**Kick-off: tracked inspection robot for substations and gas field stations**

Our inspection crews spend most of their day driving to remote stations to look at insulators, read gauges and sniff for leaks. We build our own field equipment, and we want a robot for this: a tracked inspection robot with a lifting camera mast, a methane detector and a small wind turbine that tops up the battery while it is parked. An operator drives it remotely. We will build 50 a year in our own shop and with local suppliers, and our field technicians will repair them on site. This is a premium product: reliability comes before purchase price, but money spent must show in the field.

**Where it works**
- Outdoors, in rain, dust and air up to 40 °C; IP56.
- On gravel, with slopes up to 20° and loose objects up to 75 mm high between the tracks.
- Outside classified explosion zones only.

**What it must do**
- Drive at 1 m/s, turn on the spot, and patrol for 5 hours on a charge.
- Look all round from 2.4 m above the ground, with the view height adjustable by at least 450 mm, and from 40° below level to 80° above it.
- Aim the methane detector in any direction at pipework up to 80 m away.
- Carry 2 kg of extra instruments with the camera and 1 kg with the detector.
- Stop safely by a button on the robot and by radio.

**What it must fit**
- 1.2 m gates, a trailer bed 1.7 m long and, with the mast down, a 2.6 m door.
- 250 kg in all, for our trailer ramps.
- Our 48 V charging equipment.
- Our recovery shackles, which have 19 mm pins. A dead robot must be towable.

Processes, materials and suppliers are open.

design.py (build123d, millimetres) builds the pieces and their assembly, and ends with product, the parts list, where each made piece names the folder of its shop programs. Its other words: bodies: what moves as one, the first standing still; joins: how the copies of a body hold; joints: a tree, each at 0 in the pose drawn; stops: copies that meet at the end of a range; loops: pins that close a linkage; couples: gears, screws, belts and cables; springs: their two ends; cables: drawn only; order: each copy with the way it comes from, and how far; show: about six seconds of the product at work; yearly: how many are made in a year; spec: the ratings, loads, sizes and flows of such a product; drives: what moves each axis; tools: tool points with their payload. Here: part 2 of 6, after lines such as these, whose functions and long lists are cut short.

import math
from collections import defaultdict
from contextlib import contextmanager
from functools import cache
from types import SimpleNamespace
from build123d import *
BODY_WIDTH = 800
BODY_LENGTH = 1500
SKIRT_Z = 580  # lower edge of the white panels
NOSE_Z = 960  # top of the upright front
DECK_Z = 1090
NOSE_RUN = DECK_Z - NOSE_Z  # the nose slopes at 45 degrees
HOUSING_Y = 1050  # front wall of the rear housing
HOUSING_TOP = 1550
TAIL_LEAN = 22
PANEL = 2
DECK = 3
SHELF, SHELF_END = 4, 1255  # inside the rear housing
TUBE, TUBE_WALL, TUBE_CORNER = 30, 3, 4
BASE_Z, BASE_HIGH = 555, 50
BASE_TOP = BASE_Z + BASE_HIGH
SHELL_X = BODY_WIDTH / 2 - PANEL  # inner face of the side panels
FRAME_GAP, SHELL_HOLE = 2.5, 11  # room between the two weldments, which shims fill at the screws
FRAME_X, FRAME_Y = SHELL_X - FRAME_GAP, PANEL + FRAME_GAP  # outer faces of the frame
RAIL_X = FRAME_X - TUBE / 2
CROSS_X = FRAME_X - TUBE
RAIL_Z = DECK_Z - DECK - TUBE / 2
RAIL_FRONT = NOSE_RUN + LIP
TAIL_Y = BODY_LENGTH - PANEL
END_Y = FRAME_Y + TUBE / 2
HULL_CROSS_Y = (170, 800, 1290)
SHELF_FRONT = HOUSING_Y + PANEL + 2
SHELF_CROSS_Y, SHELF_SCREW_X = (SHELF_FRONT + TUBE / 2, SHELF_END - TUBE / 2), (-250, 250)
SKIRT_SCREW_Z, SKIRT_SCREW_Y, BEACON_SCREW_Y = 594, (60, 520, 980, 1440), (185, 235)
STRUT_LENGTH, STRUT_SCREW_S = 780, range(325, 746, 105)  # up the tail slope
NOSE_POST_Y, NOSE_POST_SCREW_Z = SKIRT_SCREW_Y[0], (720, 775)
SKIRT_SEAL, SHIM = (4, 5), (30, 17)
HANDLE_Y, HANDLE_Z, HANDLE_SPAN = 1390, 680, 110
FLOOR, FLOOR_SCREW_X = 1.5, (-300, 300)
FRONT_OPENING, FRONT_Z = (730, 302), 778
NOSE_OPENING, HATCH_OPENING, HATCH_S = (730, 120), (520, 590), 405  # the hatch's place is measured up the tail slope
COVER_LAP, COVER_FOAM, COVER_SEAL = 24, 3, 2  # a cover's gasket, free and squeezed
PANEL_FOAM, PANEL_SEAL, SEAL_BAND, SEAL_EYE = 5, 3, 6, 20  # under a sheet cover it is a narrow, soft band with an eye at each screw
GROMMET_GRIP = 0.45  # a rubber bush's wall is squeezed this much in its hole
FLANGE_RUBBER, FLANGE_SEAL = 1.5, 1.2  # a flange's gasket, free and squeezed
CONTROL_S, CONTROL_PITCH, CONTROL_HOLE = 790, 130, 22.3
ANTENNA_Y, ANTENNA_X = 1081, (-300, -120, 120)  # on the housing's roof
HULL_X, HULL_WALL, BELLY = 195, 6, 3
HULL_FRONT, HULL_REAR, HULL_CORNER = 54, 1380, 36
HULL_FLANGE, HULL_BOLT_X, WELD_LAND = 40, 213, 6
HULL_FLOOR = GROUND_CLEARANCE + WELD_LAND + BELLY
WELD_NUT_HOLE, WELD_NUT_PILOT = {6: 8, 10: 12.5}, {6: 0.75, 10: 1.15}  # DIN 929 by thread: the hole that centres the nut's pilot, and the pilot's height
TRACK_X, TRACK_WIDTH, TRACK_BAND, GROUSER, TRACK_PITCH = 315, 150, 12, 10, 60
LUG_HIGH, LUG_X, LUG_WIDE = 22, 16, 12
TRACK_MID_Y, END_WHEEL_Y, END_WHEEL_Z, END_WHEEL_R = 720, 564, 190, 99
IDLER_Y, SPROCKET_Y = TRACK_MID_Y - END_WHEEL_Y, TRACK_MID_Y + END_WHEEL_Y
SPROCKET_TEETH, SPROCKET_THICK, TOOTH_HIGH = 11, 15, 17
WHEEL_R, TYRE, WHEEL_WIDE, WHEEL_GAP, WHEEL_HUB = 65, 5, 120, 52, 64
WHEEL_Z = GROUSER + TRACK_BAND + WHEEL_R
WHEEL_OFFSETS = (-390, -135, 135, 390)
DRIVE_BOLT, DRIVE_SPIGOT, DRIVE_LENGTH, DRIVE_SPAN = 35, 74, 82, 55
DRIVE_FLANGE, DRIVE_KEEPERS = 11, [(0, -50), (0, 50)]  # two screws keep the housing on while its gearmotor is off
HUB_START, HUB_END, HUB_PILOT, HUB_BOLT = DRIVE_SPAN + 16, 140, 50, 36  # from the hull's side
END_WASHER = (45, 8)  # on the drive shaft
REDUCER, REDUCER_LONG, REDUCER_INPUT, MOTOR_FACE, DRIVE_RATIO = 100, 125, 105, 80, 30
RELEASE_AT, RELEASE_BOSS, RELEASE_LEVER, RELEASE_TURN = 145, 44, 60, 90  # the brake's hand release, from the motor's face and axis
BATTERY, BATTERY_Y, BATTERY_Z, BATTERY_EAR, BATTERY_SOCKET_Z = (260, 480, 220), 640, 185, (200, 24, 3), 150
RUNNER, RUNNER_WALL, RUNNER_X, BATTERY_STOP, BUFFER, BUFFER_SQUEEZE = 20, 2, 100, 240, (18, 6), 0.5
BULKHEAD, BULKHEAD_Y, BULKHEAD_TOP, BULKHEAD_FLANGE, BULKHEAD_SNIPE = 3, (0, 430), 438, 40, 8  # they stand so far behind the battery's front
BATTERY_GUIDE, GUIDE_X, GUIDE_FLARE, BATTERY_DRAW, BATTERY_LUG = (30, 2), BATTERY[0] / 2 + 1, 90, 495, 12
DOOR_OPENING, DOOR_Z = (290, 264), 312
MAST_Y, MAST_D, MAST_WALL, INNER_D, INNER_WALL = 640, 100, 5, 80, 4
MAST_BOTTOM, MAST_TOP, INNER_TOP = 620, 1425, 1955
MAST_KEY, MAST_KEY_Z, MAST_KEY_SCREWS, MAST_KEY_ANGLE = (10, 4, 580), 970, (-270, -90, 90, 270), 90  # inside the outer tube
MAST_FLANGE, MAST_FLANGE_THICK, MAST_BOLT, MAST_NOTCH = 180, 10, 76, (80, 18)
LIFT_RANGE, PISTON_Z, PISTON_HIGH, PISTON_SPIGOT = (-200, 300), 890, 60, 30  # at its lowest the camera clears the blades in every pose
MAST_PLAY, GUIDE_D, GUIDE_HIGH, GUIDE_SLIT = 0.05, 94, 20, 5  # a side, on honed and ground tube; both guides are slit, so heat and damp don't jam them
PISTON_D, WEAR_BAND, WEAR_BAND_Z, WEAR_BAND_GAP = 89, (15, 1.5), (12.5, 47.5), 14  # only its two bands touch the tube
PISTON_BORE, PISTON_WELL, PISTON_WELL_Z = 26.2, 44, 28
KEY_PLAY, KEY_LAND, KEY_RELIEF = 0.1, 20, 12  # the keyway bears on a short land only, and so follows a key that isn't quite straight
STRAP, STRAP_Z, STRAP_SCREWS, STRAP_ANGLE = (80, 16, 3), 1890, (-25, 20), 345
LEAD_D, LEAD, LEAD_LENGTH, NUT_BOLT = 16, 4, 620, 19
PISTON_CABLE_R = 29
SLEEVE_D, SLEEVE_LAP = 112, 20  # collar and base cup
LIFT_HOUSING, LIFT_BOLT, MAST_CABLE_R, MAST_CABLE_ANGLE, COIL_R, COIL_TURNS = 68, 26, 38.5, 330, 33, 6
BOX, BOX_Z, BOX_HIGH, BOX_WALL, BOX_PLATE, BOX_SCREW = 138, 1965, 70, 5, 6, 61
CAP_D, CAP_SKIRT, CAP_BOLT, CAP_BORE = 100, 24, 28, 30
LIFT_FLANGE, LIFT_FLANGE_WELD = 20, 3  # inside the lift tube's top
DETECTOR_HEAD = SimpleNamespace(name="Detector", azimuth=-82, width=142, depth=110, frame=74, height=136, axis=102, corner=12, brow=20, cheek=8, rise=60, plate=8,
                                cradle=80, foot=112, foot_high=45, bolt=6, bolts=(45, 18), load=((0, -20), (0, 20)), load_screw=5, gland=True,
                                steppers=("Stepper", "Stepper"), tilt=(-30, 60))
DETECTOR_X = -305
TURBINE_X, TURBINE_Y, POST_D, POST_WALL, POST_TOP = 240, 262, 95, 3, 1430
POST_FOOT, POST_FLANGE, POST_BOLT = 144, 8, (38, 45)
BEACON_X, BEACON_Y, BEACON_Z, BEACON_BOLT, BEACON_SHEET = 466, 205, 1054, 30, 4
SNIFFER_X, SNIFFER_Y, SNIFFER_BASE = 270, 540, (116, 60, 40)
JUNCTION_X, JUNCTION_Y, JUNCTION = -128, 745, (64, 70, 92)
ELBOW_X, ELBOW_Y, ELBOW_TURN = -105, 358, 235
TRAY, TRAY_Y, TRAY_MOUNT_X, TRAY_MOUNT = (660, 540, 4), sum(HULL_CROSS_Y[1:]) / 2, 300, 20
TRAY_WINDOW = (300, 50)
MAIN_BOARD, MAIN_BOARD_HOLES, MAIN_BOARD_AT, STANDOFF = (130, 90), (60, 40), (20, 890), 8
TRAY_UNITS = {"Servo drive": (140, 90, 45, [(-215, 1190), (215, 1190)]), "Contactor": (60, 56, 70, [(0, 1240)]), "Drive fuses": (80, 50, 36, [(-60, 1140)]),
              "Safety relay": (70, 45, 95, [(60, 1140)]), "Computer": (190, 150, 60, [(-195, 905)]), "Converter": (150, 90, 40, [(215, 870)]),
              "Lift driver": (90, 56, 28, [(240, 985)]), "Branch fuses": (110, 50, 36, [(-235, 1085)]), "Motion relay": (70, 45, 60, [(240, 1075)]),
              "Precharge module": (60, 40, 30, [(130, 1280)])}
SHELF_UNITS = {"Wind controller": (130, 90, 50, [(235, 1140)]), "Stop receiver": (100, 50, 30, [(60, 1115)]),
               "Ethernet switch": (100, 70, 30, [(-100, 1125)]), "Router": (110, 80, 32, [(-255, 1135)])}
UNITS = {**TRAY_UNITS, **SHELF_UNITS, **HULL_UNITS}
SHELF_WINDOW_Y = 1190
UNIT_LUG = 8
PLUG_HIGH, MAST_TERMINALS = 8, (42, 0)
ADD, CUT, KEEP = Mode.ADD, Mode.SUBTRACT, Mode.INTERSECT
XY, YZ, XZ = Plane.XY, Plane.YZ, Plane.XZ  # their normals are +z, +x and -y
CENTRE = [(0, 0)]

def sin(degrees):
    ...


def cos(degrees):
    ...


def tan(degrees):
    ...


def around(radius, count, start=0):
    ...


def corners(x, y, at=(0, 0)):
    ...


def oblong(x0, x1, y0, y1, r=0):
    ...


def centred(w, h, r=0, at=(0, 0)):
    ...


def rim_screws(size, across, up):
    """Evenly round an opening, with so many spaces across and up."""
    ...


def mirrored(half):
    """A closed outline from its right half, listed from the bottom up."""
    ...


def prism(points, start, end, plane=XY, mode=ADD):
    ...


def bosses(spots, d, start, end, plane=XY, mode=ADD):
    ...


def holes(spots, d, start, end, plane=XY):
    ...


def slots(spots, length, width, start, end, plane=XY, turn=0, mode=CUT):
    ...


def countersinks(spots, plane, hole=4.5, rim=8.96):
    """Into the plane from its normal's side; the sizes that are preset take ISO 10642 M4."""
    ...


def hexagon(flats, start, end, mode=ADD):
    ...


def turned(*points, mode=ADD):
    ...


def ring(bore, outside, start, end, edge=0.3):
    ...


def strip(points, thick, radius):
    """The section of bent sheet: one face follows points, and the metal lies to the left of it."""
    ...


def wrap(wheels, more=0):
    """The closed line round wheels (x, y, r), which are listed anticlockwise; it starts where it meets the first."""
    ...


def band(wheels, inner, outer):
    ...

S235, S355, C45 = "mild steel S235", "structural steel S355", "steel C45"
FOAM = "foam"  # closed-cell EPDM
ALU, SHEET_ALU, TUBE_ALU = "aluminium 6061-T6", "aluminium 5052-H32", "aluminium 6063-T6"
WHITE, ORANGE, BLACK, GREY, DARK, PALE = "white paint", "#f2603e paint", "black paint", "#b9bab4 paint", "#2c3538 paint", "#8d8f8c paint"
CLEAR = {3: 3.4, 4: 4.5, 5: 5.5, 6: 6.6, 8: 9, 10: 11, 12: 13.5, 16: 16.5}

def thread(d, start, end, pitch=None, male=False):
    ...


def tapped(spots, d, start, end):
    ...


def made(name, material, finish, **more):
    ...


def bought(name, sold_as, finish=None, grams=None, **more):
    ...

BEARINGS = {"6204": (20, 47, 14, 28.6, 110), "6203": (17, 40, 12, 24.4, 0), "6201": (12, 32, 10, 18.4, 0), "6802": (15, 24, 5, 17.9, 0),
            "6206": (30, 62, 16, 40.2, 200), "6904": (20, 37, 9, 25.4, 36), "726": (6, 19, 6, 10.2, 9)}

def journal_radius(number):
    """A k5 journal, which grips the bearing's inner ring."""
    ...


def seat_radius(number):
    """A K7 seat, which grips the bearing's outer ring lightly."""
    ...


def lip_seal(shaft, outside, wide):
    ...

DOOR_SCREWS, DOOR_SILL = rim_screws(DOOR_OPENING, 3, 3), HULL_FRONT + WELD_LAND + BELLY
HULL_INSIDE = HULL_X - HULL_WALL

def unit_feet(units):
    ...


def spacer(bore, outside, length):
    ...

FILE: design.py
# ---------------------------------------------------------------- tracks and their drives
TRACK_WHEELS = [(SPROCKET_Y, END_WHEEL_Z, END_WHEEL_R), (IDLER_Y, END_WHEEL_Z, END_WHEEL_R),
                (TRACK_MID_Y + WHEEL_OFFSETS[0], WHEEL_Z, WHEEL_R), (TRACK_MID_Y + WHEEL_OFFSETS[-1], WHEEL_Z, WHEEL_R)]
CORD_LINE = wrap(TRACK_WHEELS, TRACK_BAND / 2)
TRACK_LINKS = round(sum(e.length for e in CORD_LINE) / TRACK_PITCH)


def on_track(link):
    """A plane on the track's cord line, so many pitches past the sprocket's rearmost point: x along the track, z out of it."""
    length, first = sum(e.length for e in CORD_LINE), CORD_LINE[0].position_at(0)
    lead = -math.atan2(first.Y - END_WHEEL_Z, first.X - SPROCKET_Y) * (END_WHEEL_R + TRACK_BAND / 2)
    s = (lead + link * length / TRACK_LINKS) % length
    for edge in CORD_LINE:
        if s <= edge.length:
            way = edge.tangent_at(s / edge.length)
            return Plane(edge.position_at(s / edge.length), way, (way.Y, -way.X, 0))
        s -= edge.length


@bought("Track", f"corded rubber track {TRACK_WIDTH} x {TRACK_PITCH} x {TRACK_LINKS} with steel drive bars", "black rubber", 185 * TRACK_LINKS, material="rubber")
def make_track():
    half, cord = TRACK_WIDTH / 2, TRACK_BAND / 2
    with BuildPart() as grouser:
        prism([(-11, -20), (-1, -half), (19, -half), (11, -20), (11, 20), (19, half), (-1, half), (-11, 20)], 0, cord + GROUSER + 2)
    with BuildPart() as lugs:
        for x in (-LUG_X, LUG_X):
            prism([(-14, 0), (-14, -cord), (-6, -cord - LUG_HIGH), (6, -cord - LUG_HIGH), (14, -cord), (14, 0)], x - LUG_WIDE / 2, x + LUG_WIDE / 2, XZ)
    bars = [on_track(k + 0.5).location for k in range(TRACK_LINKS)]
    with BuildPart() as part:
        extrude(band(TRACK_WHEELS, 0, TRACK_BAND), half, both=True)
        with Locations(*bars):
            add(grouser.part)
            add(lugs.part)
        extrude(Face(Wire(wrap(TRACK_WHEELS, TRACK_BAND + GROUSER))), half + 1, both=True, mode=KEEP)
        with Locations(*[on_track(k).location for k in range(TRACK_LINKS)]):
            Box(26, SPROCKET_THICK + 3, TRACK_BAND + 6, mode=CUT)  # windows for the sprocket's teeth
    return part.part


@made("Sprocket", C45, "blackened steel")
def make_sprocket():
    with BuildPart() as part:
        with BuildSketch() as teeth:
            Circle(END_WHEEL_R)
            with PolarLocations(END_WHEEL_R, SPROCKET_TEETH):
                Polygon((-3, -12.5), (TOOTH_HIGH, -5), (TOOTH_HIGH, 5), (-3, 12.5), align=None)
            fillet([v for v in teeth.vertices() if Vector(v).length < END_WHEEL_R + 1], 1.5)
            fillet([v for v in teeth.vertices() if Vector(v).length > END_WHEEL_R + TOOTH_HIGH - 1], 3)
        extrude(amount=SPROCKET_THICK / 2, both=True)
        holes(CENTRE, HUB_PILOT + 0.3, -SPROCKET_THICK, SPROCKET_THICK)
        holes(around(HUB_BOLT + 4, 4, 45), CLEAR[10], -SPROCKET_THICK, SPROCKET_THICK)
        holes(around(71, 8, 22.5), 36, -SPROCKET_THICK, SPROCKET_THICK)
    return part.part


HUB_FACE = TRACK_X - HULL_X - SPROCKET_THICK / 2
KEY, KEY_AT = (8, 7, 40), (-38, HUB_END - 26)  # DIN 6885
KEY_GRIP = 0.02  # a P9 keyseat is this much narrower than its key


@made("Sprocket hub", C45, "zinc steel")
def make_sprocket_hub():
    with BuildPart() as part:
        turned((15, HUB_START, 0.5), (20, HUB_START, 1), (20, DRIVE_LENGTH + 3), (24, DRIVE_LENGTH + 7), (24, HUB_FACE - 12), (HUB_BOLT + 16, HUB_FACE - 12, 0.5),
               (HUB_BOLT + 16, HUB_FACE, 0.5), (HUB_PILOT / 2, HUB_FACE), (HUB_PILOT / 2, HUB_END, 1), (15, HUB_END, 0.5))
        prism(oblong(0, 18.3, -KEY[0] / 2, KEY[0] / 2), HUB_START, HUB_END, mode=CUT)
        holes(around(HUB_BOLT + 4, 4, 45), 10, HUB_FACE - 12, HUB_FACE)
    return part.part


@made("Drive shaft", "alloy steel 42CrMo4", "steel")
def make_drive_shaft():
    journal = journal_radius("6206")
    with BuildPart() as part:
        turned((0, -62), (12.49, -62, 1), (12.49, -4), (18, -4, 0.5), (18, 0, 0.3), (journal, 0), (journal, HUB_START), (14.99, HUB_START + 1), (14.99, HUB_END - 1, 1),
               (5, HUB_END - 1, 0.6), (5, HUB_END - 29), (0, HUB_END - 29))
        for z, r in zip(KEY_AT, (12.5, 15)):
            slots([(0, z)], KEY[2], KEY[0] - KEY_GRIP, r - 4, r + 1, YZ, 90)
    return part.part


@bought("Key", "parallel key DIN 6885 A 8 x 7 x 40", "steel", 17)
def make_key():
    with BuildPart() as part:
        slots(CENTRE, KEY[2], KEY[0], 0, KEY[1], YZ, 90, ADD)
    return part.part


@made("Drive bearing housing", ALU, "black anodised aluminium")
def make_drive_bearing_housing():
    r, wide = seat_radius("6206"), BEARINGS["6206"][2]
    with BuildPart() as part:
        turned((r, -3.5, 0.8), (DRIVE_SPIGOT / 2, -3.5, 0.8), (DRIVE_SPIGOT / 2, 0), (60, 0, 0.5), (60, DRIVE_FLANGE, 1), (39, DRIVE_FLANGE, 2), (39, DRIVE_LENGTH, 1), (r, DRIVE_LENGTH, 0.8),
               (r, DRIVE_SPAN), (27.5, DRIVE_SPAN), (27.5, wide), (r, wide))
        holes(corners(DRIVE_BOLT, DRIVE_BOLT), CLEAR[8], 0, DRIVE_FLANGE)
        holes(DRIVE_KEEPERS, CLEAR[5], 0, DRIVE_FLANGE)
    return part.part


@made("Drive spacer", "free-cutting steel 11SMnPb30", "zinc steel")
def make_drive_spacer():
    return spacer(30.2, 37, DRIVE_SPAN - BEARINGS["6206"][2])


@made("Wide washer M10", C45, "zinc steel")
def make_wide_washer_m10():  # clamps the sprocket's hub against the bearings, and closes its keyway
    return spacer(10.5, *END_WASHER)


@bought("Drive seal", "double lip shaft seal 40 x 62 x 7 NBR", "black rubber", 25, material="rubber NBR")
def make_drive_seal():
    return lip_seal(40, 62, 7)


GEARBOX = "right-angle planetary reducer 30:1, 120 N m, hollow output 25 H7"
SERVO = "brushless servo motor 48 V 1 kW 3000 rpm, 3.2 N m, with encoder and 24 V spring-applied brake with a latching hand release"
MOTOR_AT = -REDUCER_LONG + REDUCER / 2  # the motor's axis, from the reducer's mounting face
MOTOR_PLANE = Plane((-REDUCER_INPUT, 0, MOTOR_AT), (0, 1, 0), (-1, 0, 0))
MOTOR_BOLTS = around(45, 4, 45)  # 80 mm face: pilot 70, bolt circle 90, shaft 19


@bought("Reducer case", GEARBOX, "grey paint", 3600, threads=tapped(corners(DRIVE_BOLT, DRIVE_BOLT), 8, 0, -16)
        + [thread(5, MOTOR_PLANE.from_local_coords((x, y, 0)), MOTOR_PLANE.from_local_coords((x, y, -14))) for x, y in MOTOR_BOLTS])
def make_reducer_case():
    with BuildPart() as part:
        prism(centred(REDUCER, REDUCER, 10), -REDUCER_LONG, 0)
        bosses(CENTRE, 76, REDUCER / 2 - REDUCER_INPUT, 0, MOTOR_PLANE)
        prism(centred(MOTOR_FACE, MOTOR_FACE, 6), -18, 0, MOTOR_PLANE)
        turned((0, 0), (DRIVE_SPIGOT / 2, 0), (DRIVE_SPIGOT / 2, 2.2, 0.5), (0, 2.2))  # pilot in the hull's side
        holes(CENTRE, 45.2, -REDUCER_LONG + 10, 3)
        holes(CENTRE, 70.2, -20.1, -9.9)
        holes(CENTRE, 50.2, -45.1, -39.9, MOTOR_PLANE)
        holes(CENTRE, 70, -4, 0, MOTOR_PLANE)
        holes(CENTRE, 30.2, -REDUCER_INPUT, 0, MOTOR_PLANE)
        holes(corners(DRIVE_BOLT, DRIVE_BOLT), 8, -18, 0)
        holes(MOTOR_BOLTS, 5, -16, 0, MOTOR_PLANE)
    return part.part


@bought("Reducer output", GEARBOX, "steel", 700)
def make_reducer_output():
    with BuildPart() as part:
        turned((0, -1), (22.5, -1), (22.5, -10), (35, -10), (35, -20), (22.5, -20), (22.5, MOTOR_AT + 15.2), (18, MOTOR_AT + 15.2), (18, MOTOR_AT - 15.2),
               (22.5, MOTOR_AT - 15.2), (22.5, 10.2 - REDUCER_LONG), (0, 10.2 - REDUCER_LONG))
        holes(CENTRE, 25, -62, 0)
        prism(oblong(0, 15.8, -KEY[0] / 2, KEY[0] / 2), -62, 0, mode=CUT)
    return part.part


@bought("Reducer input", GEARBOX, "steel", 300)
def make_reducer_input():
    with BuildPart() as part:
        bosses(CENTRE, 30, 18.2 - REDUCER_INPUT, -6)
        bosses(CENTRE, 50, -45, -40)
        holes(CENTRE, 19, -37, 0)
        prism(oblong(0, 12.3, -3, 3), -37, 0, mode=CUT)
    return part.part


@bought("Drive motor", SERVO, "black paint", 3100)
def make_drive_motor():
    with BuildPart() as part:
        prism(centred(MOTOR_FACE, MOTOR_FACE, 6), 0, 8)
        bosses(CENTRE, 70, -3, 0)
        prism(mirrored([(14, -40), (40, -14), (40, 14), (14, 40)]), 8, 125)  # stator
        bosses(CENTRE, 74, 125, 165)  # brake
        bosses([(0, RELEASE_AT)], 20, -RELEASE_BOSS, RELEASE_BOSS, YZ)  # the release lever goes on whichever side lies up
        for start in (-RELEASE_BOSS, RELEASE_BOSS - 24):
            holes([(0, RELEASE_AT)], 8.1, start, start + 24, YZ)
        bosses(CENTRE, 60, 165, 190)  # encoder
        for z in (100, 140):
            prism(oblong(-12, 12, 0, 50), z, z + 20)  # power and signal sockets
        holes(CENTRE, 19.2, -3, 160)
        holes(MOTOR_BOLTS, CLEAR[5], 0, 8)
    return part.part


@bought("Brake lever", SERVO, "red paint", 60)
def make_brake_lever():  # reached through the rear door; a quarter turn holds the brake open for towing
    with BuildPart() as part:
        turned((0, -23.8), (4, -23.8, 0.5), (4, 0.2), (9, 0.2), (9, 10, 1), (0, 10))
        slots([(RELEASE_LEVER / 2 - 3, 0)], RELEASE_LEVER + 6, 12, 5, 9, mode=ADD)
    return part.part


@bought("Drive motor rotor", SERVO, "steel", 430)
def make_drive_motor_rotor():
    with BuildPart() as part:
        turned((0, -35), (9.5, -35, 0.5), (9.5, 159.8), (0, 159.8))
        prism(oblong(0, 12, -3, 3), -32, -8)
    return part.part


# ---------------------------------------------------------------- battery
BATTERY_FRONT, BATTERY_REAR = BATTERY_Y - BATTERY[1] / 2, BATTERY_Y + BATTERY[1] / 2
BATTERY_STOP_Y = BATTERY_REAR + BUFFER[1] - BUFFER_SQUEEZE
EAR_SCREWS = [(x, BATTERY_Z + BATTERY[2] + 14) for x in (-80, 0, 80)]


@bought("Battery", "LiFePO4 battery 48 V 60 Ah in a slide-in steel case with stop lug and grips, with BMS and thermistors", "#23486e paint", 28000)
def make_battery():
    (wide, high, thick), front, top = BATTERY_EAR, BATTERY[1] / 2, BATTERY[2]
    with BuildPart() as part:
        prism(centred(*BATTERY[:2], 6), 0, top)
        prism(oblong(-wide / 2, wide / 2, top - 20, top + high, 4), front, front + thick, XZ)  # ear
        holes([(x, z - BATTERY_Z) for x, z in EAR_SCREWS], CLEAR[6], front, front + thick, XZ)
        prism(centred(70, 36, 4, (0, BATTERY_SOCKET_Z)), front, front + 24, XZ)  # keyed power socket
        prism(strip([(-55, -front), (-55, -front - 42), (55, -front - 42), (55, -front)], 8, 6), 70, 84)  # handle
        prism(centred(60, 8, 0, (0, DOOR_SILL + BATTERY_DRAW + 4 - BATTERY_Y)), -BATTERY_LUG, 0)  # meets the door's sill, and is lifted over it
        for x in (-BATTERY[0] / 2, BATTERY[0] / 2):
            slots([(y, top - 45) for y in (-160, 160)], 110, 32, x - 22, x + 22, YZ)  # grips
    return part.part


@made("Battery bulkhead", S235, BLACK)
def make_battery_bulkhead():
    """A frame from wall to wall, which takes the wheels' roll; its flange carries the battery's ear to the hull's sides."""
    x, top, through = GUIDE_X + BATTERY_GUIDE[1], BATTERY_Z + BATTERY[2] + 1, (-BULKHEAD, 0, XZ)
    with BuildPart() as part:
        prism(strip([(BULKHEAD_FLANGE, BULKHEAD_TOP), (0, BULKHEAD_TOP), (0, HULL_FLOOR)], BULKHEAD, 3), -HULL_INSIDE, HULL_INSIDE, YZ)
        prism(oblong(-x, x, BATTERY_Z - RUNNER, top, 1.5), *through, CUT)
        holes([(-HULL_INSIDE, HULL_FLOOR), (HULL_INSIDE, HULL_FLOOR)], 2 * BULKHEAD_SNIPE, *through)  # the belly's seams run on under it
        holes(EAR_SCREWS, WELD_NUT_HOLE[6], *through)
    return part.part


@made("Battery runner", S235, BLACK)
def make_battery_runner():
    with BuildPart() as part:
        tube(XZ, -BATTERY_STOP_Y - RUNNER - WELD_LAND, -DOOR_SILL, RUNNER, RUNNER, RUNNER_WALL)
    return part.part


@made("Battery stop", S235, BLACK)
def make_battery_stop():
    with BuildPart() as part:
        tube(YZ, -BATTERY_STOP / 2, BATTERY_STOP / 2, RUNNER, RUNNER, RUNNER_WALL)
    return part.part


@bought("Battery buffer", "self-adhesive rubber buffer 18 x 6", "black rubber", 2, material="rubber")
def make_battery_buffer():
    with BuildPart() as part:
        turned((0, 0), (BUFFER[0] / 2, 0), (BUFFER[0] / 2, BUFFER[1], 1), (0, BUFFER[1]))
    return part.part


@made("Battery guide", S235, BLACK)
def make_battery_guide():
    high, thick = BATTERY_GUIDE
    with BuildPart() as part:
        prism(strip([(GUIDE_X, BATTERY_REAR), (GUIDE_X, DOOR_SILL + GUIDE_FLARE), (DOOR_OPENING[0] / 2, DOOR_SILL)], thick, 4), -high / 2, high / 2)
    return part.part


# ---------------------------------------------------------------- welded frame
def tube(plane, start, end, w=TUBE, h=TUBE, wall=TUBE_WALL, at=(0, 0)):
    prism(centred(w, h, TUBE_CORNER, at), start, end, plane)
    prism(centred(w - 2 * wall, h - 2 * wall, TUBE_CORNER - wall, at), start, end, plane, CUT)


def mitre(point, away):
    split(bisect_by=Plane(point, z_dir=away), keep=Keep.BOTTOM)


def tail_y(z):
    """The inner face of the tail panel at height z."""
    return TAIL_Y - (z - BASE_TOP) * tan(TAIL_LEAN)


TAIL = Pos(0, TAIL_Y, BASE_TOP) * Rot(TAIL_LEAN, 0, 0)  # z runs up the tail slope, y out of it
TAIL_FACE = Plane(TAIL * Rot(-90, 0, 0) * Rot(0, 0, 180))  # the tail panel's inner face: y up the slope, z out of it
NOSE_FACE = Plane((0, NOSE_RUN / 2, NOSE_Z + NOSE_RUN / 2), (1, 0, 0), (0, -1, 1))  # the outside of the nose's slope
FRONT_FACE = Plane((0, 0, FRONT_Z), (1, 0, 0), (0, -1, 0))
STRUT = Pos(0, -FRAME_GAP, 0) * TAIL
BASE_MID = BASE_Z + BASE_HIGH / 2
DETECTOR_BOLTS = corners(*DETECTOR_HEAD.bolts, (DETECTOR_X, TURBINE_Y))
POST_BOLTS = corners(*POST_BOLT, (TURBINE_X, TURBINE_Y))
MAST_BOLTS = corners(MAST_BOLT, MAST_BOLT, (0, MAST_Y))


RIVET_NUTS = {5: (7, 12), 8: (11, 16), 10: (13, 21)}  # hole and length


def rivet_holes(spots, d, face):
    hole = RIVET_NUTS[d][0] + 0.1
    holes(spots, hole, -2 * TUBE_WALL, 0, face)
    countersinks(spots, face, hole, hole + 1.2)


def wall_bolts(spots, d):
    """The bolt clamps only the lower wall; its head and key pass the upper one."""
    holes(spots, CLEAR[d], -BASE_HIGH, 0)
    holes(spots, 1.5 * d + 3, 0, BASE_HIGH)


def rivet_nut(d):
    r, length = RIVET_NUTS[d][0] / 2, RIVET_NUTS[d][1]
    with BuildPart() as part:
        turned((d / 2, 0), (r + 0.6, 0), (r, -0.6), (r, -TUBE_WALL), (r + 1.4, -TUBE_WALL), (r + 1.4, -TUBE_WALL - 1.4, 0.5), (r, -TUBE_WALL - 1.4), (r, -length, 0.4), (d / 2, -length))
    return part.part


@bought("Rivet nut M5", "knurled rivet nut M5, small head", "stainless steel", 2, set=True, threads=tapped(CENTRE, 5, 0, -RIVET_NUTS[5][1]))
def make_rivet_nut_m5():
    return rivet_nut(5)


@bought("Rivet nut M8", "knurled rivet nut M8, small head", "stainless steel", 6, set=True, threads=tapped(CENTRE, 8, 0, -RIVET_NUTS[8][1]))
def make_rivet_nut_m8():
    return rivet_nut(8)


@bought("Rivet nut M10", "knurled rivet nut M10, small head", "stainless steel", 11, set=True, threads=tapped(CENTRE, 10, 0, -RIVET_NUTS[10][1]))
def make_rivet_nut_m10():
    return rivet_nut(10)


@made("Base rail", TUBE_ALU, BLACK)
def make_base_rail():
    half = BODY_LENGTH / 2 - FRAME_Y
    with BuildPart() as part:
        tube(XZ, -half, half, TUBE, BASE_HIGH)
        for s in (-1, 1):
            mitre((0, s * (half - TUBE / 2), 0), (-1, s, 0))
        rivet_holes([(y - BODY_LENGTH / 2, SKIRT_SCREW_Z - BASE_MID) for y in SKIRT_SCREW_Y], 8, YZ.offset(TUBE / 2))
    return part.part


@made("Base end", TUBE_ALU, BLACK)
def make_base_end():
    with BuildPart() as part:
        tube(YZ, -FRAME_X, FRAME_X, TUBE, BASE_HIGH)
        for s in (-1, 1):
            mitre((s * RAIL_X, 0, 0), (s, 1, 0))
        rivet_holes([(x, 0) for x in FLOOR_SCREW_X], 5, (-XY).offset(BASE_HIGH / 2))
    return part.part


@made("Hull cross", TUBE_ALU, BLACK)
def make_hull_cross():
    with BuildPart() as part:
        tube(YZ, -CROSS_X, CROSS_X, TUBE, BASE_HIGH)
        wall_bolts([(-HULL_BOLT_X, 0), (HULL_BOLT_X, 0)], 10)
        rivet_holes([(-TRAY_MOUNT_X, 0), (TRAY_MOUNT_X, 0)], 5, XY.offset(BASE_HIGH / 2))
    return part.part


@made("Side post", TUBE_ALU, BLACK)
def make_side_post():
    with BuildPart() as part:
        tube(XY, 0, RAIL_Z - TUBE / 2 - BASE_TOP)
    return part.part


@made("Nose post", TUBE_ALU, BLACK)
def make_nose_post():  # takes the side panel's screws behind the nose
    with BuildPart() as part:
        tube(XY, 0, NOSE_POST_SCREW_Z[-1] + TUBE / 2 - BASE_TOP)
        rivet_holes([(0, z - BASE_TOP) for z in NOSE_POST_SCREW_Z], 8, YZ.offset(TUBE / 2))
    return part.part


@made("Tail strut", TUBE_ALU, BLACK)
def make_tail_strut():
    up = Vector(0, sin(TAIL_LEAN), cos(TAIL_LEAN))
    with BuildPart() as part:
        tube(XY, -TUBE, STRUT_LENGTH, at=(0, -TUBE / 2))
        mitre((0, 0, 0), -up)
        for side in (-1, 1):  # drilled for either side
            rivet_holes([(-TUBE / 2, side * s) for s in STRUT_SCREW_S], 8, Plane((side * TUBE / 2, 0, 0), (0, 1, 0), (side, 0, 0)))
    return part.part


@made("Top rail", TUBE_ALU, BLACK)
def make_top_rail():
    end = tail_y(RAIL_Z) - FRAME_GAP - TUBE / cos(TAIL_LEAN)
    with BuildPart() as part:
        tube(XZ, -end - TUBE, -RAIL_FRONT)
        mitre((0, end, 0), (0, cos(TAIL_LEAN), sin(TAIL_LEAN)))
        rivet_holes([(y, 0) for y in BEACON_SCREW_Y], 5, YZ.offset(TUBE / 2))
    return part.part


@made("Turbine cross", TUBE_ALU, BLACK)
def make_turbine_cross():
    with BuildPart() as part:
        tube(YZ, -CROSS_X, CROSS_X)
        rivet_holes([(x, 0) for x, _ in POST_BOLTS[::2]], 8, XY.offset(TUBE / 2))
    return part.part


@made("Mast cross", TUBE_ALU, BLACK)
def make_mast_cross():
    with BuildPart() as part:
        tube(YZ, -CROSS_X, CROSS_X)
        rivet_holes([(-MAST_BOLT, 0), (MAST_BOLT, 0)], 10, XY.offset(TUBE / 2))
    return part.part


@made("Shelf cross", TUBE_ALU, BLACK)
def make_shelf_cross():
    with BuildPart() as part:
        tube(YZ, -CROSS_X, CROSS_X)
        rivet_holes([(x, 0) for x in SHELF_SCREW_X], 5, XY.offset(TUBE / 2))
    return part.part


# ---------------------------------------------------------------- welded shell and its covers
FLOOR_SCREWS = [(x, y) for x in FLOOR_SCREW_X for y in (END_Y, BODY_LENGTH - END_Y)]
HULL_BOLTS = [(s * HULL_BOLT_X, y) for s in (-1, 1) for y in HULL_CROSS_Y]
SKIRT_SCREWS = [(y, SKIRT_SCREW_Z) for y in SKIRT_SCREW_Y]
STRUT_SCREWS = [tuple((STRUT * Pos(0, -TUBE / 2, s)).position)[1:] for s in STRUT_SCREW_S]
NOSE_POST_SCREWS = [(NOSE_POST_Y, z) for z in NOSE_POST_SCREW_Z]
SIDE_SCREWS = SKIRT_SCREWS + STRUT_SCREWS + NOSE_POST_SCREWS
HANDLE_SCREWS = [(HANDLE_Y, HANDLE_Z + s * HANDLE_SPAN / 2) for s in (-1, 1)]
BEACON_SCREWS = [(y, RAIL_Z) for y in BEACON_SCREW_Y]
BEACON_GLAND = (BEACON_Y + 10, 1000)
SHELF_SCREWS = [(x, y) for x in SHELF_SCREW_X for y in SHELF_CROSS_Y]
FRONT_SCREWS, NOSE_SCREWS, HATCH_SCREWS = rim_screws(FRONT_OPENING, 6, 3), rim_screws(NOSE_OPENING, 6, 1), rim_screws(HATCH_OPENING, 5, 5)
HATCH_FACE = Plane(Location(TAIL_FACE) * Pos(0, HATCH_S, PANEL))
CONTROLS = [((k - 1.5) * CONTROL_PITCH, CONTROL_S) for k in range(4)]
ANTENNAS = [(x, ANTENNA_Y) for x in ANTENNA_X]
SNIFFER_FEET = [(SNIFFER_X + s * (SNIFFER_BASE[0] / 2 - 22), SNIFFER_Y) for s in (-1, 1)]
JUNCTION_FEET = [(JUNCTION_X + s * 20, JUNCTION_Y + 15) for s in (-1, 1)]
GROMMETS = [(SNIFFER_X, SNIFFER_Y - 8), (JUNCTION_X, JUNCTION_Y)]
BEACON_RETURN = (335, 345)  # where the sounder's cable goes through the deck
MAST_HOLE, POST_HOLE = SLEEVE_D + 9, 50


@made("Floor", SHEET_ALU, BLACK)
def make_floor():
    with BuildPart() as part:
        prism(oblong(-FRAME_X, FRAME_X, FRAME_Y, BODY_LENGTH - FRAME_Y, 3), 0, FLOOR)
        prism(oblong(25 - HULL_X, HULL_X - 25, HULL_FRONT + 30, HULL_REAR - 30, 20), 0, FLOOR, mode=CUT)
        holes(HULL_BOLTS, CLEAR[10], 0, FLOOR)
        holes(FLOOR_SCREWS, CLEAR[5], 0, FLOOR)
    return part.part

def side_panel():
    out = PANEL / cos(TAIL_LEAN)
    prism([(0, SKIRT_Z, 2), (BODY_LENGTH, SKIRT_Z, 2), (BODY_LENGTH, BASE_TOP), (tail_y(HOUSING_TOP) + out, HOUSING_TOP, 4), (HOUSING_Y, HOUSING_TOP, 2),
           (HOUSING_Y, DECK_Z, 2), (NOSE_RUN, DECK_Z, 4), (0, NOSE_Z, 4)], 0, PANEL, YZ)
    holes(SIDE_SCREWS, SHELL_HOLE, 0, PANEL, YZ)
    holes(HANDLE_SCREWS, CLEAR[5], 0, PANEL, YZ)


@made("Right side panel", SHEET_ALU, WHITE)
def make_right_side_panel():
    with BuildPart() as part:
        side_panel()
        holes(BEACON_SCREWS, CLEAR[5] + FRAME_GAP, 0, PANEL, YZ)
        holes([BEACON_GLAND], 12.3, 0, PANEL, YZ)
    return part.part


@made("Left side panel", SHEET_ALU, WHITE)
def make_left_side_panel():
    with BuildPart() as part:
        side_panel()
    return part.part


def opening(size, screws, face, wall=PANEL):
    prism(centred(*size, 15), -wall, 0, face, CUT)
    holes(screws, 6.4, -wall, 0, face)  # for clinch nuts


@made("Nose panel", SHEET_ALU, WHITE)
def make_nose_panel():
    with BuildPart() as part:
        prism(strip([(RAIL_FRONT, DECK_Z), (NOSE_RUN, DECK_Z), (0, NOSE_Z), (0, SKIRT_Z)], PANEL, 2), -SHELL_X, SHELL_X, YZ)
        opening(NOSE_OPENING, NOSE_SCREWS, NOSE_FACE)
        opening(FRONT_OPENING, FRONT_SCREWS, FRONT_FACE)  # reaches the plugs under the deck and the mast's foot
    return part.part


@made("Deck", SHEET_ALU, WHITE)
def make_deck():
    through = (-DECK, 0)
    with BuildPart() as part:
        prism(oblong(-SHELL_X, SHELL_X, RAIL_FRONT, HOUSING_Y + PANEL), *through)
        holes(SNIFFER_FEET + JUNCTION_FEET, CLEAR[5], *through)
        holes([(0, MAST_Y)], MAST_HOLE, *through)
        slots([(-MAST_NOTCH[0] / 2, MAST_Y)], *MAST_NOTCH, *through)  # passes the lower limit switch
        holes(MAST_BOLTS, SHELL_HOLE + 2, *through)
        holes(POST_BOLTS, SHELL_HOLE, *through)
        holes(DETECTOR_BOLTS, CLEAR[6], *through)
        holes([(TURBINE_X, TURBINE_Y)], POST_HOLE, *through)
        holes([(ELBOW_X, ELBOW_Y), BEACON_RETURN, *GROMMETS], 12.3, *through)
    return part.part


@made("Housing front", SHEET_ALU, WHITE)
def make_housing_front():
    with BuildPart() as part:
        prism(oblong(-SHELL_X, SHELL_X, DECK_Z, HOUSING_TOP - PANEL), -PANEL, 0, XZ)
    return part.part


@made("Tail panel", SHEET_ALU, WHITE)
def make_tail_panel():
    under = HOUSING_TOP - PANEL
    with BuildPart() as part:
        prism(strip([(HOUSING_Y, under), (tail_y(under), under), (TAIL_Y, BASE_TOP), (TAIL_Y, SKIRT_Z)], PANEL, 2), -SHELL_X, SHELL_X, YZ)
        opening(HATCH_OPENING, HATCH_SCREWS, HATCH_FACE)
        holes(CONTROLS, CONTROL_HOLE, 0, PANEL, TAIL_FACE)
        holes(ANTENNAS, CONTROL_HOLE, under, HOUSING_TOP)
    return part.part


def cover(size, screws, gasket=False):
    thick = PANEL_FOAM if gasket else PANEL
    with BuildPart() as part:
        if gasket:
            prism(centred(*[s + COVER_LAP + SEAL_BAND for s in size]), 0, thick)
            prism(centred(*[s + COVER_LAP - SEAL_BAND for s in size]), 0, thick, mode=CUT)
            bosses(screws, SEAL_EYE, 0, thick)
        else:
            prism(centred(size[0] + 2 * COVER_LAP, size[1] + 2 * COVER_LAP, 6), 0, thick)
        holes(screws, 8.6, 0, thick)
    return part.part


@made("Front cover", SHEET_ALU, WHITE)
def make_front_cover():
    return cover(FRONT_OPENING, FRONT_SCREWS)


@made("Front cover gasket", FOAM, "grey rubber")
def make_front_cover_gasket():
    return cover(FRONT_OPENING, FRONT_SCREWS, gasket=True)


@made("Nose cover", SHEET_ALU, ORANGE)
def make_nose_cover():
    return cover(NOSE_OPENING, NOSE_SCREWS)


@made("Nose cover gasket", FOAM, "black rubber")
def make_nose_cover_gasket():
    return cover(NOSE_OPENING, NOSE_SCREWS, gasket=True)


@made("Hatch", SHEET_ALU, WHITE)
def make_hatch():
    return cover(HATCH_OPENING, HATCH_SCREWS)


@made("Hatch gasket", FOAM, "black rubber")
def make_hatch_gasket():
    return cover(HATCH_OPENING, HATCH_SCREWS, gasket=True)


@made("Battery door", SHEET_ALU, BLACK)
def make_battery_door():  # a second one closes the hull's rear
    return cover(DOOR_OPENING, DOOR_SCREWS)


@made("Battery door gasket", FOAM, "black rubber")
def make_battery_door_gasket():
    return cover(DOOR_OPENING, DOOR_SCREWS, gasket=True)


@bought("Shim", "slotted shims 30 x 17, stacked to the gap", "stainless steel", 7)
def make_shim():
    with BuildPart() as part:
        prism(centred(*SHIM, 2), 0, FRAME_GAP)
        slots([(SHIM[0] / 2, 0)], SHIM[0] + CLEAR[8], CLEAR[8], 0, FRAME_GAP)
    return part.part


@bought("Skirt seal", "closed-cell EPDM foam cord 4 x 5, 4.6 m", "black rubber", 15, material=FOAM)
def make_skirt_seal():  # pushed into the gap between skirt and frame on a bead of adhesive
    (thick, high), size = SKIRT_SEAL, (2 * FRAME_X + FRAME_GAP, BODY_LENGTH - 2 * FRAME_Y + FRAME_GAP)
    with BuildPart() as part:
        prism(centred(*[s + thick for s in size]), 0, high)
        prism(centred(*[s - thick for s in size]), 0, high, mode=CUT)
    return part.part


@bought("Handle", "bow handle, 110 between its M5 threads", "black anodised aluminium", 45, threads=tapped([(-HANDLE_SPAN / 2, 0), (HANDLE_SPAN / 2, 0)], 5, 0, 10))
def make_handle():
    end = HANDLE_SPAN / 2 - 5
    with BuildPart() as part:
        prism(strip([(-end, 0), (-end, 25), (end, 25), (end, 0)], 10, 6), -6, 6, XZ)
        holes([(-HANDLE_SPAN / 2, 0), (HANDLE_SPAN / 2, 0)], 5, 0, 12)
    return part.part


def grommet(hole, bore, wall, lip=3):
    stem = hole / 2 + GROMMET_GRIP
    with BuildPart() as part:
        turned((bore / 2, -wall, 0.5), (stem, -wall, 0.8), (stem, 0), (hole / 2 + lip, 0), (hole / 2 + lip, 2.5, 0.8), (bore / 2, 2.5, 0.5))
    return part.part


@bought("Grommet", "push-in rubber grommet 12 x 5", "black rubber", 1, material="rubber")
def make_grommet():
    return grommet(12.3, 5, DECK)


@bought("Mast cable bush", "split rubber strain relief bush 10 x 6", "black rubber", 1, material="rubber")
def make_mast_cable_bush():
    return grommet(10, 6, 8, 1.2)


@bought("Shaft cable seal", "rubber cable seal 8 x 5", "black rubber", 1, material="rubber")
def make_shaft_cable_seal():
    return grommet(8, 5, 10, 1.5)


@bought("Mast grommet", "push-in rubber grommet 30 x 20", "black rubber", 5, material="rubber")
def make_mast_grommet():
    return grommet(30, 20, BOX_PLATE)


@bought("Edge grommet", "rubber edge grommet for a 300 x 50 slot", "black rubber", 20, material="rubber")
def make_edge_grommet():
    length, width = TRAY_WINDOW
    with BuildPart() as part:
        for more, start, end, mode in ((2 * GROMMET_GRIP, -TRAY[2] - 2, 0, ADD), (6, 0, 2.5, ADD), (-5, -TRAY[2] - 2, 2.5, CUT)):
            slots(CENTRE, length + more, width + more, start, end, mode=mode)
    return part.part


@bought("Cable saddle", "bonded cable saddle with its tie, for two 9 mm leads", "black plastic", 4)
def make_cable_saddle():
    with BuildPart() as part:
        prism(centred(30, 36, 4), 0, 3)
        prism(oblong(-13, 13, 0, 16, 2), -5, 5, YZ)
        slots([(0, 8)], 20, 10, -5, 5, YZ)
    return part.part


# ---------------------------------------------------------------- electrics, all
TRAY_MOUNTS = [(s * TRAY_MOUNT_X, y) for s in (-1, 1) for y in HULL_CROSS_Y[1:]]
MAIN_BOARD_FEET = corners(*MAIN_BOARD_HOLES, MAIN_BOARD_AT)
BOARD = 1.6


@made("Electronics tray", SHEET_ALU, "aluminium")
def make_electronics_tray():
    through = (-TRAY[2], 0)
    with BuildPart() as part:
        prism(centred(*TRAY[:2], 8, (0, TRAY_Y)), *through)
        slots([(0, TRAY_Y)], *TRAY_WINDOW, *through)
        holes(TRAY_MOUNTS, CLEAR[5], *through)
        holes(unit_feet(TRAY_UNITS), 4, *through)
        holes(MAIN_BOARD_FEET, 3, *through)
    return part.part


@made("Shelf", SHEET_ALU, "aluminium")
def make_shelf():
    with BuildPart() as part:
        prism(oblong(2 - CROSS_X, CROSS_X - 2, SHELF_FRONT, SHELF_END, 6), -SHELF, 0)
        slots([(0, SHELF_WINDOW_Y)], *TRAY_WINDOW, -SHELF, 0)
        holes(SHELF_SCREWS, CLEAR[5], -SHELF, 0)
        holes(unit_feet(SHELF_UNITS), 4, -SHELF, 0)
    return part.part


@bought("Rubber mount", "rubber mount 25 x 20, M5 stud and thread", "black rubber", 25,
        threads=[thread(5, (0, 0, 0), (0, 0, -10), male=True), thread(5, (0, 0, TRAY_MOUNT), (0, 0, TRAY_MOUNT - 8))])
def make_rubber_mount():
    with BuildPart() as part:
        turned((0, -10), (2.5, -10, 0.5), (2.5, 0), (11, 0), (12.5, 3), (12.5, TRAY_MOUNT, 1), (2.5, TRAY_MOUNT), (2.5, TRAY_MOUNT - 9), (0, TRAY_MOUNT - 9))
    return part.part


@bought("Board pillar", "brass pillar M3 x 8, male and female", "brass", 2,
        threads=[thread(3, (0, 0, 0), (0, 0, -5), male=True), thread(3, (0, 0, STANDOFF), (0, 0, 2))])
def make_board_pillar():
    with BuildPart() as part:
        hexagon(5.5, 0, STANDOFF)
        bosses(CENTRE, 3, -5, 0)
        holes(CENTRE, 3, 1.5, STANDOFF)
    return part.part


def bare_board(size, feet):
    with BuildPart() as part:
        prism(centred(*size, 2), 0, BOARD)
        holes(corners(*feet), 3.2, 0, BOARD)
    return part.part


@made("Controller board", "FR4", "green")
def make_controller_board():
    return bare_board(MAIN_BOARD, MAIN_BOARD_HOLES)


UNIT_RATINGS = {
    "Servo drive": ("servo drive 48 V, 30 A and 75 A peak, CAN, with brake output and safe torque off", "black anodised aluminium", 600),
    "Contactor": ("DC contactor 150 A with 24 V coil and minus stud", "black plastic", 400),
    "Main fuse": ("fuse holder with 100 A 58 V main fuse", "black plastic", 150),
    "Drive fuses": ("fuse box 58 V with minus bar: two of 50 A", "black plastic", 130),
    "Branch fuses": ("fuse box 58 V with 150 A bus stud and minus bar: 30 A, 15 A and 10 A", "black plastic", 160),
    "Precharge module": ("precharge module 48 V, 47 ohm, with an output for the contactor's 24 V coil", "black plastic", 90),
    "Motion relay": ("force-guided relay module 24 V, two circuits of 16 A, each with two contacts in series", "yellow plastic", 160),
    "Stop receiver": ("fail-safe radio stop receiver 24 V 2 W, two channels", "yellow plastic", 180),
    "Safety relay": ("two-channel safety relay 24 V with remote stop input", "yellow plastic", 220),
    "Computer": ("fanless industrial computer 24 V 45 W", "grey anodised aluminium", 1800),
    "Converter": ("DC converter 48 V to 24 V, 15 A", "aluminium", 700),
    "Lift driver": ("brushless motor driver 24 V 8 A with limit switch inputs", "black anodised aluminium", 180),
    "Wind controller": ("boosting wind charge controller 300 W, three phases to 48 V", "black anodised aluminium", 600),
    "Dump resistor": ("sheathed dump resistor 10 ohm in a guard cage, 300 W in free air, IP65", "stainless steel", 1200),
    "Ethernet switch": ("Ethernet switch, 8 ports, 24 V 4 W", "#23486e paint", 300),
    "Router": ("cellular router with satellite receiver, 24 V 8 W", "black paint", 400),
}
for unit, rating in UNIT_RATINGS.items():
    bought(unit, *rating)


@cache
def make_unit(name):
    """A cased unit on two lugs, with its keyed sockets on top at the front."""
    length, width, high, _ = UNITS[name]
    with BuildPart() as part:
        prism(centred(length + 4 * UNIT_LUG, min(width, 40), 3), 0, 2)
        prism(centred(length, width, 3), 0, high)
        prism(centred(0.7 * length, 12, 0, (0, 9 - width / 2)), high, high + 8)
        if width >= 90:
            with Locations((0, 12, high)), GridLocations(12, 0, int(length / 12) - 1, 1):
                Box(6, width - 24, 16, mode=CUT)  # cooling fins
        holes([(s * (length / 2 + UNIT_LUG), 0) for s in (-1, 1)], CLEAR[4], 0, 2)
    return part.part


def panel_fitting(name, sold_as, finish, grams):
    return bought(name, sold_as, finish, grams, threads=[thread(22, (0, 0, 0), (0, 0, -12), 1.5, True)])


def panel_stem(depth):
    turned((0, -depth), (10, -depth), (10, -12), (11, -12), (11, 0), (0, 0))


@panel_fitting("Stop button", "emergency stop mushroom head 40 mm for a 22 mm hole, IP65", "red plastic", 30)
def make_stop_button():
    with BuildPart() as part:
        panel_stem(14)
        turned((0, 0), (15, 0), (15, 8), (10, 8), (10, 18), (20, 18), (20, 30, 4), (0, 30))
    return part.part


@panel_fitting("Switch knob", "rotary switch operator for a 22 mm hole, IP65", "black plastic", 35)
def make_switch_knob():
    with BuildPart() as part:
        panel_stem(14)
        turned((0, 0), (24, 0), (24, 8, 2), (0, 8))
        slots(CENTRE, 44, 10, 8, 26, mode=ADD)
    return part.part


def switch(name, sold_as, grams):
    return bought(name, sold_as, "black plastic", grams, threads=[thread(22, (0, 0, 0), (0, 0, 12), 1.5)])


def switch_body(width, high, deep):
    """Its own collar screws onto the operator's stem, behind the panel."""
    with BuildPart() as part:
        prism(centred(width, high, 4), 0, deep)
        holes(CENTRE, 22, 0, 13)
    return part.part


@switch("Stop contact block", "two-channel contact block, 2 NC, 24 V 3 A", 30)
def make_stop_contact_block():
    return switch_body(30, 40, 45)


@switch("Isolator", "battery isolator 48 V 150 A", 260)
def make_isolator():
    return switch_body(60, 60, 50)


@switch("Turbine brake switch", "three-pole shorting switch 20 A", 110)
def make_turbine_brake_switch():
    return switch_body(48, 48, 50)


@panel_fitting("Charge socket", "keyed charge socket 60 V 25 A with cap, IP67", "black plastic", 50)
def make_charge_socket():
    with BuildPart() as part:
        panel_stem(30)
        turned((0, 0), (17, 0), (17, 4), (15, 4), (15, 20, 2), (0, 20))
    return part.part


@panel_fitting("Antenna", "multi-band puck antenna for cellular, satellite and stop radio, IP67", "white plastic", 90)
def make_antenna():
    with BuildPart() as part:
        panel_stem(18)
        turned((0, 0), (28, 0), (28, 16, 6), (0, 16))
    return part.part


# ---------------------------------------------------------------- deck fittings
BEACON_FEET = [(-BEACON_BOLT, 0), (BEACON_BOLT, 0)]


@made("Beacon bracket", SHEET_ALU, WHITE)
def make_beacon_bracket():
    wall = BODY_WIDTH / 2 - BEACON_X
    with BuildPart() as part:
        prism(strip([(wall, DECK_Z - BEACON_Z - 4), (wall, -BEACON_SHEET), (54, -BEACON_SHEET)], BEACON_SHEET, 4), -55, 55, XZ)
        holes([(y - BEACON_Y, z - BEACON_Z) for y, z in BEACON_SCREWS], CLEAR[5], wall, wall + BEACON_SHEET, YZ)
        holes(BEACON_FEET, CLEAR[6], -BEACON_SHEET, 0)
        holes(CENTRE, 20, -BEACON_SHEET, 0)
    return part.part


BEACON = "flameproof LED beacon and sounder 24 V 6 W"


@bought("Beacon base", BEACON, "#c4141c paint", 900, threads=tapped(BEACON_FEET, 6, 0, 12))
def make_beacon_base():
    with BuildPart() as part:
        turned((0, 0), (50, 0), (50, 26), (48, 28), (48, 34), (53, 36), (53, 74, 3), (0, 74))
        bosses(around(51, 6, 15), 8, 38, 70)  # grip ribs on the collar
        bosses([(0, 17)], 28, 0, 66, YZ)  # side entry
        bosses(CENTRE, 16, -14, 0)  # bottom entry
        holes(BEACON_FEET, 6, 0, 14)
    return part.part


@bought("Beacon lens", BEACON, "#b3261a plastic", 120)
def make_beacon_lens():
    with BuildPart() as part:
        turned((0, 0), (32, 0), (30, 68, 4), (0, 68))
        for z in (26, 52):
            ring(56, 65, z, z + 2, 0.6)  # ribs
    return part.part


@bought("Beacon glass", BEACON, "clear", 250, material="glass")
def make_beacon_glass():
    with BuildPart() as part:
        turned((42, 0), (45, 0), (44, 90, 6), (0, 90), (0, 87), (41, 87, 5))
    return part.part


@bought("Beacon union", BEACON, "brass", 60)
def make_beacon_union():
    with BuildPart() as part:
        hexagon(20, 0, 8)
        bosses(CENTRE, 16, 8, 22)
    return part.part


@made("Gas sensor plinth", "PA12", "black plastic")
def make_gas_sensor_plinth():
    length, width, high = SNIFFER_BASE
    feet = [(x - SNIFFER_X, 0) for x, _ in SNIFFER_FEET]
    with BuildPart() as part:
        prism(centred(length, width, 8), 0, high)
        prism(centred(length - 6, width - 6, 5), 0, high - 3, mode=CUT)
        bosses(feet, 13, 0, high)
        holes(feet, CLEAR[5], 0, high)
        holes([(0, -8)], 14, 0, high)
    return part.part


@bought("Gas sensor", "four-gas diffusion detector 24 V 2 W, RS485", PALE, 450, threads=tapped([(x - SNIFFER_X, 0) for x, _ in SNIFFER_FEET], 5, 0, 10))
def make_gas_sensor():
    with BuildPart() as part:
        prism(centred(96, 54, 5), 0, 54)
        prism(centred(86, 44, 3, (0, 27)), 23, 27, XZ, CUT)
        holes([(x - SNIFFER_X, 0) for x, _ in SNIFFER_FEET], 5, 0, 12)
    return part.part


@bought("Gas sensor filter", "four-gas diffusion detector 24 V 2 W, RS485", "white plastic", 10)
def make_gas_sensor_filter():
    with BuildPart() as part:
        turned((0, 0), (17, 0), (17, 10, 3), (0, 10))
    return part.part


@bought("Junction box", "junction box IP66 with terminals and mast light, 24 V 3 W", WHITE, 420, threads=tapped([(x - JUNCTION_X, y - JUNCTION_Y) for x, y in JUNCTION_FEET], 5, 0, 10))
def make_junction_box():
    w, d, h = JUNCTION
    with BuildPart() as part:
        prism(centred(w, d, 6), 0, h)
        prism(centred(w - 18, d - 24, 5), h, h + 50)
        bosses([(0, h + 18)], 20, -w - 4, 0, YZ)
        holes([(x - JUNCTION_X, y - JUNCTION_Y) for x, y in JUNCTION_FEET], 5, 0, 12)
    return part.part


@bought("Deck elbow", "elbow conduit fitting M12x1.5, IP68", "black plastic", 20, threads=[thread(12, (0, 0, 0), (0, 0, -10), 1.5, True)])
def make_deck_elbow():
    with BuildPart() as part:
        turned((0, -10), (6, -10, 0.5), (6, 0), (12, 0), (12, 26, 4), (0, 26))
        bosses([(0, 13)], 22, 0, 34, YZ)
        holes(CENTRE, 8.2, -10, 13)
        holes([(0, 13)], 8.2, 0, 34, YZ)
    return part.part


# ---------------------------------------------------------------- mast
SPOKES, STOP_SPOKES, PISTON_SPOKES, GUIDE_SPOKES = (30, 150, 270), (0, 210), (60, 180, 300), (90, 210, 330)  # where the radial screws sit
LIMIT_Z = [PISTON_Z + PISTON_HIGH / 2 + end - math.copysign(4, end) for end in LIFT_RANGE]
LIFT_STOP_Z = (PISTON_Z + LIFT_RANGE[0] - 2.5, PISTON_Z + PISTON_HIGH + LIFT_RANGE[1] + 2.5)
MAST_BORE = MAST_D - 2 * MAST_WALL
MAST_KEY_BACK = math.sqrt(MAST_BORE ** 2 - MAST_KEY[0] ** 2) / 2
PISTON_R, BAND_R, LIFT_R = PISTON_D / 2, MAST_BORE / 2 - MAST_PLAY, INNER_D / 2 - MAST_PLAY
CAP_BOLTS = around(CAP_BOLT, 4, 45)
BOX_GLAND = (-54, -36)
TERMINAL_FEET = [(MAST_TERMINALS[0], y) for y in (-22, 22)]


def radial(angle, z):
    return Plane((0, 0, z), (0, 0, 1), (cos(angle), sin(angle), 0))


def radial_holes(angles, z, d, start, end):
    for angle in angles:
        holes(CENTRE, d, start, end, radial(angle, z))


def polar(radius, angle):
    return around(radius, 1, angle)[0]


@made("Mast tube", TUBE_ALU, "#6e6d66 paint")
def make_mast_tube():  # honed after its flange is welded on
    length = MAST_TOP - MAST_BOTTOM
    with BuildPart() as part:
        bosses(CENTRE, MAST_D, 0, length)
        holes(CENTRE, MAST_BORE, 0, length)
        for z in MAST_KEY_SCREWS:
            radial_holes([MAST_KEY_ANGLE], MAST_KEY_Z + z - MAST_BOTTOM, CLEAR[3], 40, MAST_D / 2)
        for z in (SLEEVE_LAP / 2, length - SLEEVE_LAP / 2):
            radial_holes(SPOKES, z, 5, 40, MAST_D / 2)
        for z in LIMIT_Z:
            radial_holes([180], z - MAST_BOTTOM, 8, 40, MAST_D / 2)
        for z in LIFT_STOP_Z:
            radial_holes(STOP_SPOKES, z - MAST_BOTTOM, 5, 40, MAST_D / 2)
    return part.part


@made("Mast key", "stainless steel 304", "stainless steel")
def make_mast_key():  # bright flat bar
    wide, thick, length = MAST_KEY
    with BuildPart() as part:
        prism(centred(length, wide), -thick, 0)
        holes([(x, 0) for x in MAST_KEY_SCREWS], 3, -thick, 0)
    return part.part


def mast_flange(bore, thick):
    prism(centred(MAST_FLANGE, MAST_FLANGE, 12), 0, thick)
    holes(CENTRE, bore, 0, thick)
    holes(corners(MAST_BOLT, MAST_BOLT), CLEAR[10] + 1, 0, thick)


@made("Mast flange", ALU, WHITE)
def make_mast_flange():
    with BuildPart() as part:
        mast_flange(MAST_D + 0.4, MAST_FLANGE_THICK)
    return part.part


@made("Mast gasket", "rubber EPDM", "grey rubber")
def make_mast_gasket():
    with BuildPart() as part:
        mast_flange(MAST_HOLE, FLANGE_RUBBER)
        slots([(-MAST_NOTCH[0] / 2, 0)], *MAST_NOTCH, 0, FLANGE_RUBBER)
    return part.part


@made("Lift tube", ALU, "grey anodised aluminium")
def make_lift_tube():  # drawn tube, ground outside after its flange is welded in
    foot = PISTON_Z + PISTON_HIGH
    length = INNER_TOP - foot
    with BuildPart() as part:
        bosses(CENTRE, 2 * LIFT_R, 0, length)
        holes(CENTRE, INNER_D - 2 * INNER_WALL, 0, length)
        radial_holes(PISTON_SPOKES, PISTON_SPIGOT / 2, CLEAR[5], 30, INNER_D / 2)
        for z in STRAP_SCREWS:
            radial_holes([STRAP_ANGLE], STRAP_Z + z - foot, 4, 30, INNER_D / 2)
    return part.part


@made("Lift flange", ALU, "grey anodised aluminium")
def make_lift_flange():  # the weld fills its chamfer and is dressed flush; four screws draw the cap and the box's floor down on it
    r = INNER_D / 2 - INNER_WALL - 0.1
    with BuildPart() as part:
        turned((CAP_BORE / 2, -LIFT_FLANGE, 1), (r, -LIFT_FLANGE, 1), (r, 0, LIFT_FLANGE_WELD), (CAP_BORE / 2, 0, 1))
        holes(CAP_BOLTS, 6, -LIFT_FLANGE, 0)
    return part.part


@made("Mast strap", SHEET_ALU, BLACK)
def make_mast_strap():
    with BuildPart() as part:
        prism(centred(*STRAP[:2], 3), 0, STRAP[2])
        holes([(x, 0) for x in STRAP_SCREWS], CLEAR[4], 0, STRAP[2])
    return part.part


KEYWAY = (MAST_KEY[0] + KEY_PLAY, MAST_KEY_BACK - MAST_KEY[1] - 0.5)  # width, and its floor from the axis
KEY_RELIEF_LONG = PISTON_HIGH - KEY_LAND + KEY_RELIEF / 2


@made("Mast piston", ALU, "grey anodised aluminium")
def make_mast_piston():
    top, spigot, key = PISTON_HIGH + PISTON_SPIGOT, INNER_D / 2 - INNER_WALL - 0.4, radial(MAST_KEY_ANGLE, 0)
    half, floor = WEAR_BAND[0] / 2 + 0.1, BAND_R - WEAR_BAND[1]
    with BuildPart() as part:
        turned((PISTON_BORE / 2, 0, 0.5), (PISTON_R, 0, 0.5), (PISTON_R, PISTON_HIGH, 0.5), (spigot, PISTON_HIGH), (spigot, top, 1), (PISTON_WELL / 2, top, 0.5),
               (PISTON_WELL / 2, PISTON_WELL_Z), (PISTON_BORE / 2, PISTON_WELL_Z))
        for z in WEAR_BAND_Z:
            turned((floor, z - half), (PISTON_R, z - half), (PISTON_R, z + half), (floor, z + half), mode=CUT)
        prism(centred(PISTON_HIGH, KEYWAY[0], 0, (PISTON_HIGH / 2, 0)), KEYWAY[1], PISTON_R, key, CUT)
        slots([(0, 0), (PISTON_HIGH, 0)], KEY_RELIEF_LONG, KEY_RELIEF, KEYWAY[1], PISTON_R, key)
        holes(around(NUT_BOLT, 3, 30), 5, 0, 18)
        holes([polar(PISTON_CABLE_R, MAST_CABLE_ANGLE)], 10, 0, top)
        radial_holes(PISTON_SPOKES, top - PISTON_SPIGOT / 2, 5, 20, spigot)
        radial_holes([180], PISTON_HIGH / 2, 4.1, PISTON_R - 2.5, PISTON_R)  # for the magnet
    return part.part


@bought("Wear band", "guide strip of bronze-filled PTFE 15 x 1.5, cut from the roll", "brown plastic", 18, material="PTFE", flexible=True)
def make_wear_band():  # the key runs in its slit
    high, thick = WEAR_BAND
    with BuildPart() as part:
        ring(2 * (BAND_R - thick), 2 * BAND_R, -high / 2, high / 2)
        prism(oblong(0, MAST_BORE, -WEAR_BAND_GAP / 2, WEAR_BAND_GAP / 2), -high, high, mode=CUT)
    return part.part


WIPER_Z = GUIDE_HIGH + 2
